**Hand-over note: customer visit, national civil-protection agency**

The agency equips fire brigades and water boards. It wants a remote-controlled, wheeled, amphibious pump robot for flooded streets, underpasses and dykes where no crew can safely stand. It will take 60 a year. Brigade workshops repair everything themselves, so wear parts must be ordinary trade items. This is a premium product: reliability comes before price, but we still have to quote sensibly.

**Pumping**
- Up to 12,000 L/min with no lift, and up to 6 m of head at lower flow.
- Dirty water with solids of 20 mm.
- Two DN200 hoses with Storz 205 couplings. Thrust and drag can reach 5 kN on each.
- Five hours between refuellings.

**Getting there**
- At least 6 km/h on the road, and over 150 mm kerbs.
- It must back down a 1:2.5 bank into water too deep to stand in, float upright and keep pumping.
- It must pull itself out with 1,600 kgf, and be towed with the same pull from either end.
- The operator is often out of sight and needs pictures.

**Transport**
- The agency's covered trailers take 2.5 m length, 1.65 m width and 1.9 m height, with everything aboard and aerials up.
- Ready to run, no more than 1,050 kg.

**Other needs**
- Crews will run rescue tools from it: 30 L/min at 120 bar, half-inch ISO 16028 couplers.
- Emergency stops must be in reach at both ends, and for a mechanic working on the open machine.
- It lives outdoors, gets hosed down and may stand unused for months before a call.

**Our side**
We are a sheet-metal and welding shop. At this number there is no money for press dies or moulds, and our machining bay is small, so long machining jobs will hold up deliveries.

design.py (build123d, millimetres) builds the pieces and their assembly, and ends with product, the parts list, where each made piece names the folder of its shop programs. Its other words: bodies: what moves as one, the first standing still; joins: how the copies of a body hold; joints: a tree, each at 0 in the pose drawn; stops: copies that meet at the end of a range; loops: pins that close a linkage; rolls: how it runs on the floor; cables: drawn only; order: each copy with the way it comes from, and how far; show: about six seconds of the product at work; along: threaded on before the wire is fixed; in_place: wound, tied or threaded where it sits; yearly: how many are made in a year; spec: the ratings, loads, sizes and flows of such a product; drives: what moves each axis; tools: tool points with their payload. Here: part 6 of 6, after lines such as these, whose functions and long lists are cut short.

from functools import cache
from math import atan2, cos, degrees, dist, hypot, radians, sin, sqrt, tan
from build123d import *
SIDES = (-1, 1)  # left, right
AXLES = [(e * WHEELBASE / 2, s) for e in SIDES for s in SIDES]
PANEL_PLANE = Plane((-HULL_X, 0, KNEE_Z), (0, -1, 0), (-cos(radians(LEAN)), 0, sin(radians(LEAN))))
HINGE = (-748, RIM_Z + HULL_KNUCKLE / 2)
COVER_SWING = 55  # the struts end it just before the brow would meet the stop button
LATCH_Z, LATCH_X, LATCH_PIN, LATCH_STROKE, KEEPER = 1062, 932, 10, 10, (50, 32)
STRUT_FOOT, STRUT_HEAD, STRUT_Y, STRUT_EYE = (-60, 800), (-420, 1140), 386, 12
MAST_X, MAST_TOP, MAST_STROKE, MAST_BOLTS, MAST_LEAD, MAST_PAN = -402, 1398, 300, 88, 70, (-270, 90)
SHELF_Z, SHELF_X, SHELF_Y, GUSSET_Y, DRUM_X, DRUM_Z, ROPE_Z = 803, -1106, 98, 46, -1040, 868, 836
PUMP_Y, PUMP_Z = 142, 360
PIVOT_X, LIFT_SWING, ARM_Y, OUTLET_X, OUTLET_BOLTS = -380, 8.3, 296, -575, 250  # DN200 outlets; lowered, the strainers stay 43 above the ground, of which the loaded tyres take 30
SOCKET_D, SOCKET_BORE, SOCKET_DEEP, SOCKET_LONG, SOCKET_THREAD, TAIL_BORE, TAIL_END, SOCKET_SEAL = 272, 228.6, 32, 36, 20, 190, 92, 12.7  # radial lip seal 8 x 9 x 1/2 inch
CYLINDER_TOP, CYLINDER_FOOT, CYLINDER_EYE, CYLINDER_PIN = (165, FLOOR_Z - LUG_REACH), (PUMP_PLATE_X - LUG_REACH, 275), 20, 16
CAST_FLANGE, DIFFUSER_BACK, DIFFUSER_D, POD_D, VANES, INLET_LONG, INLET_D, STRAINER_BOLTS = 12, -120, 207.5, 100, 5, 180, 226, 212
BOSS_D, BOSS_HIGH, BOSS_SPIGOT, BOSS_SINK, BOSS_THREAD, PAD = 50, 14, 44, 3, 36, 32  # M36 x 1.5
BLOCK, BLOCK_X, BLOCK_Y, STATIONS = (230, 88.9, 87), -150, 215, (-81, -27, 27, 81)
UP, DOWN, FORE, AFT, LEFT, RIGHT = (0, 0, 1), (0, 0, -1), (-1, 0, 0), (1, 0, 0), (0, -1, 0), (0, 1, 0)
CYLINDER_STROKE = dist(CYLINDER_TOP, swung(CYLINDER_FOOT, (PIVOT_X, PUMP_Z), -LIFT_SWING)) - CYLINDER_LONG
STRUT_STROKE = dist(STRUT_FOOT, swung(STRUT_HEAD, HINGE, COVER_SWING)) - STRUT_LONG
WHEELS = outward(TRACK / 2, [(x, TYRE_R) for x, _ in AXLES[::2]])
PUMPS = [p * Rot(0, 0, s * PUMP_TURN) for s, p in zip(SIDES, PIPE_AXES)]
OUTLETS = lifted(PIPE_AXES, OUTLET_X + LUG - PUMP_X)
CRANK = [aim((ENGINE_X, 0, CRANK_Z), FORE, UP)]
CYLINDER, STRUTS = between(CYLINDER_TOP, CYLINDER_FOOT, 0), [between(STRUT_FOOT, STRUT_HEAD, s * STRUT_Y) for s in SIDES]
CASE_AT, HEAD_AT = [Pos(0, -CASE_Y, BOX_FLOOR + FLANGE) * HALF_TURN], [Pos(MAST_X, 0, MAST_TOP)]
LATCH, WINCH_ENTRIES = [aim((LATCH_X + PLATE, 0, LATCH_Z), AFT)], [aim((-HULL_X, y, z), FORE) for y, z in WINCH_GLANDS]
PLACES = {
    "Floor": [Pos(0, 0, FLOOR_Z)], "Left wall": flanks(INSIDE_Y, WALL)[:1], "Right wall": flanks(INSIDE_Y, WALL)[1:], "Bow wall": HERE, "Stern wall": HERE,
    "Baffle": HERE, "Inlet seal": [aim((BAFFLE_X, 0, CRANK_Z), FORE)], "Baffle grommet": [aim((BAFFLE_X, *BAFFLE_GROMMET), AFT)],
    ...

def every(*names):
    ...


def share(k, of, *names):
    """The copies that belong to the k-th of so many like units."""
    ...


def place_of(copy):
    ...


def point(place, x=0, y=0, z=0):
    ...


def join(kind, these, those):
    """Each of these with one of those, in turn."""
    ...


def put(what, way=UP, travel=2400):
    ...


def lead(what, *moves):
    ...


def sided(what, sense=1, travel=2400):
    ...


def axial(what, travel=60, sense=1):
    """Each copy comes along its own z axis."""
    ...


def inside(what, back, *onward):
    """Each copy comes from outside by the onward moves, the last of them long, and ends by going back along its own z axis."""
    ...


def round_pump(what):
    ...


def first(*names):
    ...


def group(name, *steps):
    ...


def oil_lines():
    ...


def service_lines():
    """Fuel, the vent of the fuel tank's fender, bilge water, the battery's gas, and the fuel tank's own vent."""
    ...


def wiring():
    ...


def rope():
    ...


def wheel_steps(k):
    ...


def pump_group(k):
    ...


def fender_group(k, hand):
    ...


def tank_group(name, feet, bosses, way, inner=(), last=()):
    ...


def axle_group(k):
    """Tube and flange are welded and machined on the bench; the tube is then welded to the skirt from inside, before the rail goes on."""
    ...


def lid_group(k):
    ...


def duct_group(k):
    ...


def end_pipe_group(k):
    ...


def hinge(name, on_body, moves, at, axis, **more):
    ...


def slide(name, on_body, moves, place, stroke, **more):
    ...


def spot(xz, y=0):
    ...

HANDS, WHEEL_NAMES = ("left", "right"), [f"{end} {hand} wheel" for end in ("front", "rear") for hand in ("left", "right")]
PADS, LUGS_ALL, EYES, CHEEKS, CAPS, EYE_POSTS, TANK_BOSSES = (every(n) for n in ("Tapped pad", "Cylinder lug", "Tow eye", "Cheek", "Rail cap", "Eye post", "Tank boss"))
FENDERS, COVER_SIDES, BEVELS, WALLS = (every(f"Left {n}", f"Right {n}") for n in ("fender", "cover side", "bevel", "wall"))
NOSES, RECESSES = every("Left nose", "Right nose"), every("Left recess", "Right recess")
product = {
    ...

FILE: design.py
    # All welds are MIG fillets or open corner seams, TIG on the aluminium and on the tanks. On hull, side boxes, fenders and tanks they run all round, and are leak-tested.
    # Clinch nuts and the hatches' standoffs are pressed in until the sheet flows into a groove of their shank; the groove is left out
    "joins": [
        *join("weld", every("Left wall", "Right wall", "Bow wall", "Stern wall", "Baffle", "Skirt", "Floor beam", "Engine bearer", "Valve foot", "Eye post", "Winch post") + CHEEKS + LUGS_ALL[:2] + PADS[:4] + PADS[12:] + TANK_BOSSES[9:10], "Floor"),
        *join("weld", WALLS, "Baffle"), *join("glue", "Inlet seal", "Baffle"), *join("press", "Blower nut", "Left wall"),
        *join("weld", CAPS, CHEEKS), *join("weld", CAPS, "Skirt"),  # each cap is seamed to its cheek over their whole width, and hands it the rail's twist
        *join("weld", CHEEKS, "Skirt"), *join("weld", CHEEKS, "Rail"), *join("weld", "Weld nut", [c for c in every("Engine bearer") for _ in SIDES]), *join("press", "Unit nut", "Right wall"),
        *[pair for onto in ("Bow wall", "Bow beam") for pair in join("weld", every("Winch post") + EYE_POSTS[:2], onto)], *join("weld", EYE_POSTS[2:], "Stern wall"), *join("weld", EYE_POSTS[2:], WALLS),
        *join("weld", WALLS + ["Bow wall-1"], "Bow beam"), *[pair for beam in every("Floor beam", "Engine bearer") for pair in join("weld", WALLS, [beam])],
        *join("weld", WALLS, "Bow wall"), *join("weld", WALLS, "Stern wall"), *join("weld", every("Rail", "Axle tube", "Box shell"), "Skirt"), *join("weld", CAPS + every("Axle tube", "Pivot eye", "Guard arm"), "Rail"),
        *join("weld", "Motor flange", "Axle tube"), *join("weld", EYES[:2] + every("Hull knuckle"), "Bow wall"), *join("weld", EYES[2:], "Stern wall"),
        *join("weld", every("Box top", "Strut boss"), WALLS), *join("weld", every("Box top", "Box frame") + PADS[8:12], "Box shell"), *join("weld", "Box top", "Box frame"),
        *join("weld", "Lid rib", "Box lid"), *join("press", "Blind nut", "Box lid"), *join("press", "Apron rivet", "Fender back"), *join("weld", every("Fender end", "Fender standoff"), "Fender back"),
        *join("weld", NOSES + RECESSES + every("Fender end", "Fender back") + TANK_BOSSES[10:], FENDERS), *join("weld", RECESSES + every("Fender back"), NOSES), *join("press", "Hatch nut", FENDERS),
        *join("weld", every("Brow", "Mast doubler") + COVER_SIDES + BEVELS + ["Cover bar-1"], "Deck"), *join("weld", COVER_SIDES + every("Hinge web", "Hinge bar"), "Brow"), *join("weld", COVER_SIDES, "Hinge bar"), *join("weld", BEVELS + every("Ledge"), COVER_SIDES),
        *join("weld", every("Ledge", "Fin cap"), "Hump side"), *join("weld", "Fin cheek", "Fin cap"), *join("weld", "Hump side", "Hump back"), *join("weld", COVER_SIDES + ["Hump back-1"], "Cover tail"),
        *join("weld", COVER_SIDES + ["Latch tab-1"], ["Cover bar-2"]), *join("weld", every("Strut lug", "Mast doubler"), ["Cover bar-1"]), *join("weld", "Cover knuckle", "Hinge web"),
        *join("weld", every("Hump side", "Hump back"), "Well roof"), *join("press", every("Grille nut")[:3], "Deck"), *join("press", every("Grille nut")[3:], "Hump back"),
        *join("weld", every("Winch shelf", "Winch gusset"), "Winch plate"), *join("weld", "Winch gusset", "Winch shelf"),
        *join("weld", every("Cradle pipe", "Cradle arm") + LUGS_ALL[2:], "Pump plate"), *join("weld", every("Cradle pipe", "Cradle arm"), "Saddle"), *join("weld", "Pivot seat", "Cradle arm"), *join("press", "Pivot bush", "Pivot eye"),
        *join("weld", every("Pump flange", "Port pad"), "Pump tube"), *join("weld", "Basket wall", "Strainer"), *join("press", "Bearing inner", "Pump shaft"), *join("press", "Seal seat", "Diffuser"), *join("press", "Seal face", "Pump shaft"),
        *join("weld", every("Rail", "Outlet beam", "Outlet rib"), "Outlet plate"), *join("weld", "Skirt", "Outlet beam"), *join("weld", "Rail", "Outlet rib"),
        *join("weld", "Latch keeper", "Stern wall"), *join("weld", "Vent trunk", "Right wall"), *join("weld", "Stop shelf", WALLS), *join("press", "Rack nut", WALLS),
        *join("weld", every("Pipe claw", "Pipe ear", "Hose coupling"), "End pipe"), *[pair for rack in every("Pipe rack") for pair in join("rests", "End pipe", [rack])],
        *join("press", "Lip seal", "Diffuser"), *join("press", "Outlet seal", "Outlet coupling"), *join("press", "Fixed duct", "Outlet coupling"), *join("press", "Swinging duct", "Cradle pipe"),
        *join("clamp", "Duct clamp", every("Fixed duct", "Swinging duct")), *join("clamp", "Main fuse", "Battery"), *join("glue", "Strap pad", "Battery strap"),  # the pad is self-adhesive
        *join("weld", every("Oil tank hood", "Oil baffle", "Tank foot"), "Oil tank tray"), *join("weld", TANK_BOSSES[:5], "Oil tank hood"),
        *join("weld", ["Fuel tank hood-1", "Fuel tank side-1"] + PADS[4:8], "Fuel tank tray"), *join("weld", ["Fuel tank side-1"] + TANK_BOSSES[5:9], "Fuel tank hood"),
        *join("snap", "Rocker", "Panel"), *join("linked", "Wound rope", "Winch drum"),
        *join("linked", "Hook", "Winch gusset"),  # stowed; in use it is unhooked and the rope pays out
    ],
    "joints": [
        *[hinge(name, "hull", name, point(WHEELS[k]), LEFT) for k, name in enumerate(WHEEL_NAMES)],
        hinge("intake lift", "hull", "cradle", (PIVOT_X, 0, PUMP_Z), RIGHT, range=[0, LIFT_SWING]),
        hinge("cylinder swing", "hull", "cylinder", spot(CYLINDER_TOP), RIGHT), slide("lift stroke", "cylinder", "piston", CYLINDER, CYLINDER_STROKE),
        *[hinge(f"{hand} impeller", "cradle", f"{hand} impeller", point(PUMPS[k]), AFT) for k, hand in enumerate(HANDS)],  # turning positive, the right-hand blades drive the water forward
        hinge("engine", "hull", "crank", point(CRANK[0]), FORE), hinge("winch", "hull", "drum", (DRUM_X, 0, DRUM_Z), LEFT),
        # Shut, the cover's weight (360 N m) beats the struts (300) and the latch holds it; open, the struts (280) beat the weight (160).
        hinge("cover", "hull", "cover", spot(HINGE), LEFT, range=[0, COVER_SWING], after={"latch": LATCH_STROKE}, holds_by=["Strut tube-1", "Strut rod-1"]),
        slide("latch", "cover", "latch", LATCH[0], LATCH_STROKE, holds_by=["Latch body-1", "Latch pin-1"]), slide("mast", "cover", "mast", HEAD_AT[0], MAST_STROKE),
        hinge("pan", "mast", "head", point(HEAD_AT[0]), UP, range=list(MAST_PAN)),
        *[hinge(f"{hand} strut swing", "hull", f"{hand} strut tube", point(STRUTS[k]), RIGHT) for k, hand in enumerate(HANDS)],
        *[slide(f"{hand} strut", f"{hand} strut tube", f"{hand} strut rod", STRUTS[k], STRUT_STROKE) for k, hand in enumerate(HANDS)],
    ],
    "loops": [{"between": ["piston", "cradle"], "at": spot(CYLINDER_FOOT), "axis": RIGHT},
              *[{"between": [f"{hand} strut rod", "cover"], "at": spot(STRUT_HEAD, s * STRUT_Y), "axis": RIGHT} for s, hand in zip(SIDES, HANDS)]],
    "stops": [{"joint": "cover", "at": 0, "between": ["Cover bar-2", "Cover rest-1"]}, {"joint": "cover", "at": COVER_SWING, "between": ["Strut rod-1", "Strut tube-1"]},
              *[{"joint": "lift stroke", "at": at, "between": ["Cylinder rod-1", "Cylinder barrel-1"]} for at in (0, CYLINDER_STROKE)],
              *[{"joint": "mast", "at": at, "between": ["Mast tube-1", "Mast column-1"]} for at in (0, MAST_STROKE)],
              *[{"joint": "latch", "at": at, "between": ["Latch pin-1", "Latch body-1"]} for at in (0, LATCH_STROKE)]],
    # Each section of the oil pump gives 39 L/min at 140 bar to one side; together they take 57 of the engine's 69 N m.
    # Wheels: two in series, at 70 bar each, with drained cases; turning on the spot takes 400 N m. Their springs brake them whenever the travel valve is centred, a hose
    # bursts or the engine stops: 900 N m a wheel against 350 on a bank of 30 degrees.
    # The bypass valve closes as the stick moves, so spare oil spills at the load's pressure: 2 to 5 kW of heat when driving at 35 bar, 5 kW when pumping; the cooler sheds 7.
    # Lift: 140 bar on the rod side. The counterbalance valve there holds 60 bar, 5.8 kN, against the 28 bar of the full cradle, and lets off what a lift onto the stop traps above that.
    # It opens at a pilot pressure of (60 - load) / (4.5 + 1.3), 6 to 10 bar; lowering is limited to 15 bar, 0.75 kN at the strainers.
    # Impellers: 19 mL/rev at 1970 rpm and 125 bar. Each takes about 21 N m for 360 m3/h with no lift, and 34 N m for 6 m of head.
    "drives": [
        *[{"joint": name, "by": share(k, 4, "Wheel motor", "Motor shaft"), "rated": 475, "peak": 950, "speed": 360, "brake": True} for k, name in enumerate(WHEEL_NAMES)],
        *[{"joint": f"{hand} impeller", "by": share(k, 2, "Pump motor", "Pump motor shaft"), "rated": 34, "peak": 38, "speed": 11800} for k, hand in enumerate(HANDS)],
        {"joint": "lift stroke", "by": ["Cylinder barrel-1", "Cylinder rod-1"], "rated": 12000, "peak": 13500, "speed": 50, "brake": True},
        {"joint": "engine", "by": ["Engine-1", "Crankshaft-1"], "rated": 69, "peak": 72, "speed": 21600},
        {"joint": "winch", "by": ["Winch-1", "Winch drum-1"], "rated": 200, "peak": 400, "speed": 75, "brake": True},
        {"joint": "mast", "by": ["Mast column-1", "Mast tube-1"], "rated": 200, "peak": 300, "speed": 30, "brake": True},
        {"joint": "pan", "by": ["Mast tube-1", "Mast rotor-1"], "rated": 1, "peak": 2, "speed": 90},
    ],
    "tools": [{"on": "Strainer-1", "at": point(PLACES["Strainer"][0]), "payload_kg": 40}],  # the 80 kg of water in both pumps and pipes, as a load at the intake
    "rolls": {"along": FORE, "wheels": [[name, f"Tyre-{k + 1}"] for k, name in enumerate(WHEEL_NAMES)]},
    # One rail, 12 V, from the 60 Ah battery and the engine's 50 A alternator, through the 200 A fuse on the plus post and the 300 A isolator.
    # The return is wired, not the hull: from the fuse box to the contactor's minus stud, on to the engine's block, and to the battery. Thin leads carry both poles.
    #   Winch motor, 190 A peak: isolator, reversing contactor, two 25 mm2 cables; the contactor's coils are switched by the rocker or the board's relay outputs.
    #   Starter, 150 A: 25 mm2 from the contactor's plus stud. The fuse box hangs on the isolator by an 80 A fuse, and carries 45 A at most.
    #   Alternator: by its 70 A fuse to the battery's side of the isolator, so that it never loses the battery. The bilge pump, 3.5 A, is fused there too, and runs by its float switch.
    #   Ignition, throttle actuator, starter relay, oil switch: the engine loom. The fuel valve in the tank, 0.7 A, is fed with the ignition.
    #   Twelve valve coils, 1.5 A each, six at most at once: low-side switches on the control board, a loom to each valve block and a lead to each coil.
    #   Cooler fans 11 A, blower 3 A, mast and pan 3.5 A, lamps 4 A, siren 1.3 A, radio and cameras 1.5 A: fuses and relays in the fuse box, a lead to each.
    #   Key switch, the four stop buttons (panel, stern, each side of the engine bay) and the isolator's auxiliary contact lie in series in the main relay's coil: each drops board, valves, winch and ignition, and so sets the brakes.
    #   The board works the relays for winch, mast, ignition, starter, blower and siren: the radio can stop and restart the engine, and a lost link stops all drives.
    #   It runs the blower for four minutes before a start, and on with the engine. Its pulses set throttle and pan. It makes its own 5 V, 0.1 A.
    #   Its inputs, by trunk and signal plug: radio and handset socket, each on its own serial line; throttle knob, run chain, bilge float switch, oil temperature, fuel level, and the coaming's level switch.
    #   The three looms, of 8, 8 and 30 cores, are made and tested on the bench, and plug into the outside of the shut case.
    #   The four cameras feed the radio's switcher; the mast's does so through the coiled lead and the radio's lead. The radio also reports the fuel level, and the bilge, oil and high water alarms.
    # Hoses are drawn without their crimped ends, and hoses and cables without their clips
    "cables": oil_lines() + service_lines() + wiring() + [rope()],
    "order": [
        *first("Floor-1"), *put(TANK_BOSSES[9:10], DOWN), *put(WALLS), *put("Unit nut", RIGHT), *put("Blower nut", LEFT), *sided("Rack nut"), *put("Bow wall", FORE), *put(every("Winch post", "Eye post"), AFT), *put("Bow beam", AFT), *put("Stern wall", AFT), *put("Latch keeper", AFT), *put("Vent trunk"),
        *put("Skirt", DOWN), *put("Outlet beam", DOWN), *[step for k in range(4) for step in axle_group(k)], *[step for rail, s in zip(every("Rail"), SIDES) for step in lead([rail], (0, -110 * s, 0), (0, 0, -900))],
        *put(CHEEKS[:2], FORE), *put(CHEEKS[2:], AFT), *put(CAPS[:2], FORE), *put(CAPS[2:], AFT), *sided("Pivot eye", -1, 60), *sided("Pivot bush", -1, 60), *put("Outlet plate", DOWN), *put("Outlet rib", DOWN), *put("Guard arm", FORE), *put(LUGS_ALL[:2], DOWN),
        *put(EYES[:2], FORE), *put(EYES[2:], AFT), *sided("Box shell"), *put(PADS[8:12]), *sided("Box top"), *sided("Box frame"), *put("Floor beam"),
        *[step for k in (0, 1) for step in group(f"bearer {k + 1}", first(f"Engine bearer-{k + 1}"), put(every("Weld nut")[2 * k:2 * k + 2], DOWN)) + put([f"@bearer {k + 1}"])],
        *put(every("Valve foot") + PADS[:4] + PADS[12:]), *axial("Strut boss"), *put("Stop shelf"), *put("Hull knuckle"), *put("Baffle"),
        *axial("Skirt screw"), *[step for nut, s in zip(every("Skirt nut"), SIDES) for step in lead([nut], (0, -30 * s, 0), (0, 0, 50), (0, -170 * s, 0), (0, 0, -900))], *axial(every("Grommet", "Baffle grommet"), 20), *put("Inlet seal", FORE, 40),
        *axial(every("Stern stop button", "Stern camera", "Bilge outlet", "Level switch")), *axial("Stern nut"), *lead("Bilge pump", (0, 0, 60), (20, 0, 0), (0, 0, 900)), *axial("Bilge screw", 30),
        *axial("Cable gland", 40), *inside(every("Gland nut")[:2], 240, UP), *axial(every("Gland nut")[2:], 30), *inside("Loom gland", 100, UP), *axial("Loom gland nut", 30),
        *put("Cover rest"), *inside("Rest nut", 20, (-80, 0, 0), UP),
        *tank_group("Fuel tank", PADS[4:8], TANK_BOSSES[5:9], LEFT, last=put("Fuel tank side", DOWN)), *put(["@fuel tank"], LEFT), *inside("Tank screw", 90, UP),
        *fender_group(0, "Left"), *put(["@left fender"], LEFT), *fender_group(1, "Right"), *put(["@right fender"], RIGHT),
        *inside([c for c in every("Fender screw") if place_of(c).position.X < HINGE[0] + 100], 60, (200, 0, 0), UP), *inside([c for c in every("Fender screw") if place_of(c).position.X > HINGE[0] + 100], 60, UP),
        *put("Filler grommet"), *put(every("Fuel filler", "Fuel sender", "Fuel vent")), *lead("Fuel pickup", (0, 0, BOSS_HIGH + 0.5), (-300, 0, 300)), *put("Drain plug", DOWN),
        *group("winch bracket", first("Winch plate-1"), put("Winch shelf", FORE), put("Winch gusset", DOWN)), *put(["@winch bracket"], FORE), *axial("Bracket screw", 30),
        *[step for s in SIDES for step in inside([c for c in every("Bulkhead elbow", "Bulkhead tee") if s * place_of(c).position.Y > BLOCK_Y], -45, (0, -90 * s, 0), DOWN)],
        *put([c for c in every("Bulkhead elbow") if abs(place_of(c).position.Y) < BLOCK_Y], DOWN), *put(every("Bulkhead cross", "Tool coupler"), DOWN), *put(every("Bulkhead nut")[:-2]), *inside(every("Bulkhead nut")[-2:], 35, (200, 0, 0), UP),
        *tank_group("Oil tank", every("Tank foot"), TANK_BOSSES[:5], UP, put("Oil baffle")), *lead(["@oil tank"], (0, 0, 60), (100, 0, 0), (0, 0, 900)), *put("Foot screw"),
        *put(every("Oil filler", "Return filter", "Leak inlet")), *axial("Suction strainer", 170), *axial("Oil drain plug", 30),
        *put(every("Cylinder barrel", "Cylinder rod"), DOWN), *axial(["Cylinder pin-1"]), *put(["Pin clip-1"], FORE, 40),
        *pump_group(0), *pump_group(1), *duct_group(0), *duct_group(1),
        *group("cradle", first("Pump plate-1"), put(LUGS_ALL[2:], FORE), put("Cradle pipe", FORE), put("Saddle", FORE), sided("Cradle arm"), sided("Pivot seat"),
               put(every("Pump gasket")[:2], AFT), put(["@pump 1"], AFT), put(["@pump 2"], AFT), round_pump("Pump screw"), put(["@duct 1"], FORE), put(["@duct 2"], FORE)),
        *put(["@cradle"], DOWN), *sided("Pivot screw"), *inside(["Cylinder pin-2"], 44, DOWN), *put(["Pin clip-2"], FORE, 40),
        *axial("Outlet screw", 30), *put("Hose guard", FORE), *axial("Guard screw"), *axial("Guard nut", 25),
        *[step for k, (_, s) in enumerate(AXLES) for step in put(share(k, 4, "Wheel motor", "Motor shaft"), (0, s, 0))], *axial("Motor screw"),
        *[step for k, hand in enumerate(HANDS) for step in group(f"{hand} valves", first(f"Valve block-{k + 1}"), axial([c for c in every("Port adapter", "End adapter", "Port plug") if (place_of(c).position.Y > 0) == k]))
          + put([f"@{hand} valves"])], *put("Block screw"), *put(every("Brake module", "Lift module")), *put(every("Spool valve", "Pump valve", "Relief valve")),
        *put(every("Stack screw", "Valve screw")), *put("Engine mount"),
        *group("oil pump", first("Oil pump-1", "Oil pump shaft-1"), put("Pump hub", AFT), axial("Pump hub screw"), put("Spider", AFT)),
        *group("power pack", first("Engine-1", "Crankshaft-1"), put("Engine hub", FORE), axial("Engine hub screw"), put("Bell housing", FORE), put("Bell screw", FORE), put(["@oil pump"], FORE), put("Oil pump screw", FORE)),
        *put(["@power pack"]), *[step for s in SIDES for step in inside([c for c in every("Mount nut") if s * place_of(c).position.Y > 0], 18, (0, 190 * s, 0), UP)], *lead("Muffler", (-155, 0, 0), (0, 0, 900)),
        *[step for k, s in enumerate(SIDES) for step in inside(every("Header screw")[2 * k:2 * k + 2], 30, (0, 0, 45), (0, 170 * s, 0), UP) + inside([f"Stay screw-{k + 1}"], 30, (0, 230 * s, 0), UP)],
        *inside("Bilge blower", 20, UP), *axial("Blower screw", 30), *put("Oil cooler"), *inside("Cooler screw", 50, UP),
        *inside(every("Fuse box", "Winch contactor", "Radio"), 50, UP), *inside("Unit screw", 70, UP), *put("Service stop button"), *inside("Shelf nut", 60, (70, 0, 0), UP),
        *lead("Battery", (0, 0, 200), (0, 600, 0)), *group("strap", first("Battery strap-1"), put("Strap pad", DOWN)), *lead(["@strap"], (0, 0, 230), (0, 600, 0)), *axial("Strap screw", 30), *lead("Main fuse", (0, 0, 60), (0, 600, 0)),
        *group("control box", first("Control case-1"), axial("Case socket"), axial("Socket nut", 20), put("Control board"), put("Board screw"), put("Control lid"), put("Control lid screw")), *lead(["@control box"], (0, 0, 200), (0, -600, 0)),
        *axial("Case screw", 30), *lead("Loom plug", (0, 20, 0), (0, 0, 150), (0, -600, 0)),
        *group("panel", first("Panel-1"), axial(every("Gauge", "Stop button", "Throttle knob", "Tether socket", "Key switch", "Isolator", "Lamp switch", "Rocker"), 100), axial(every("Gauge screw", "Loom screw")), axial("Panel nut", 100)),
        *put("Panel gasket", PANEL_PLANE.z_dir), *put(["@panel"], PANEL_PLANE.z_dir), *axial("Panel screw"),
        *put(every("Front hatch gasket", "Rear hatch gasket")), *put(every("Front hatch", "Rear hatch")), *put("Hatch screw"),
        *put("Fairlead", FORE), *axial("Fairlead screw"), *axial("Fairlead nut", 20), *put(every("Winch", "Winch drum")), *axial("Winch screw", 30),
        {"put": ["Wound rope-1"], "in_place": "wound"}, *lead("Hook", (10, -5, -7), (0, -900, 0)),
        *group("cover", first("Deck-1"), axial(every("Grille nut")[:3]), sided(COVER_SIDES), put(["Cover bar-1"], DOWN), put("Mast doubler", DOWN), put("Strut lug", AFT), put("Hinge bar", DOWN), put("Brow", FORE), put(BEVELS), put("Ledge", DOWN),
               put("Hump side"), put("Hump back", AFT), axial(every("Grille nut")[3:], 20), put("Fin cheek"), put("Fin cap"), put("Well roof", DOWN), put("Cover tail", AFT), put(["Cover bar-2"], DOWN), lead("Latch tab", (40, 0, 0), (0, 0, -900)), put("Hinge web", DOWN), put("Cover knuckle", DOWN),
               put(every("Mast column", "Mast tube", "Mast rotor")), put("Mast screw"), put("Deck grommet"), put("Head base"), put("Head bolt"), axial("Head gland", 30), axial("Head gland nut", 30),
               put(every("Mast camera", "Siren")), axial("Camera screw", 30), put("Head shell"), axial("Head screw", 30),
               *[put(share(k, 2, "Strut tube", "Strut rod", "Strut sleeve"), DOWN) for k in (0, 1)], axial(every("Strut screw")[2:])),
        *put("Pipe rack"), *axial("Rack screw", 30), *end_pipe_group(0), *end_pipe_group(1),
        *put(["@cover"]), *put("Hinge pin", RIGHT), *put("Hinge set screw", FORE),
        *put("Latch nut", DOWN, 40), *put(every("Latch body", "Latch pin"), AFT, 60),
        *[step for screw, s in zip(every("Strut screw"), SIDES) for step in inside([screw], 45, (0, 0, 340), (310, 0, 0), (0, -95 * s, 0), UP)], *put("Grille"), *put("Grille screw"),
        *sided("Box gasket"), *lid_group(0), *lid_group(1), *sided("Lid screw"), *sided("Wear plate"), *sided("Wear plate screw"),
        *[step for k in range(4) for step in wheel_steps(k)],
    ],
    "show": [
        {"move": {"roll": -700, "engine": 1080}, "seconds": 1.5}, {"move": {"lift stroke": CYLINDER_STROKE, "mast": MAST_STROKE}, "seconds": 1.2},
        {"move": {"left impeller": 1440, "right impeller": 1440, "engine": 3240}, "seconds": 1.5, "steady": True}, {"move": {"lift stroke": 0, "mast": 0, "pan": -180}, "seconds": 1.2},
        {"move": {"roll": 0, "winch": 360, "latch": LATCH_STROKE}, "seconds": 1.3}, {"move": {"cover": 50}, "seconds": 1.3},
    ],
    "spec": {
        "size": [2180, 1480, None], "grams": 770000, "volts": 12, "run_hours": 5,  # fuel and oil, about 70 kg, are not drawn
        "loads": [{"on": "Winch-1", "newtons": 15600, "way": FORE}, {"on": "Tow eye-1", "newtons": 7800, "way": FORE}, {"on": "Outlet plate-1", "newtons": 10000, "way": FORE},
                  {"in": "Valve block-1", "bar": 140}, {"in": "Pump tube-1", "bar": 0.6}],
        "flows": [{"of": "water", "bar": 0.6, "in": point(p, 0, 60, CAST_FLANGE + INLET_LONG - 10), "out": point(o, 0, 0, SOCKET_DEEP + 10)} for p, o in zip(PUMPS, OUTLETS)],
    },
}
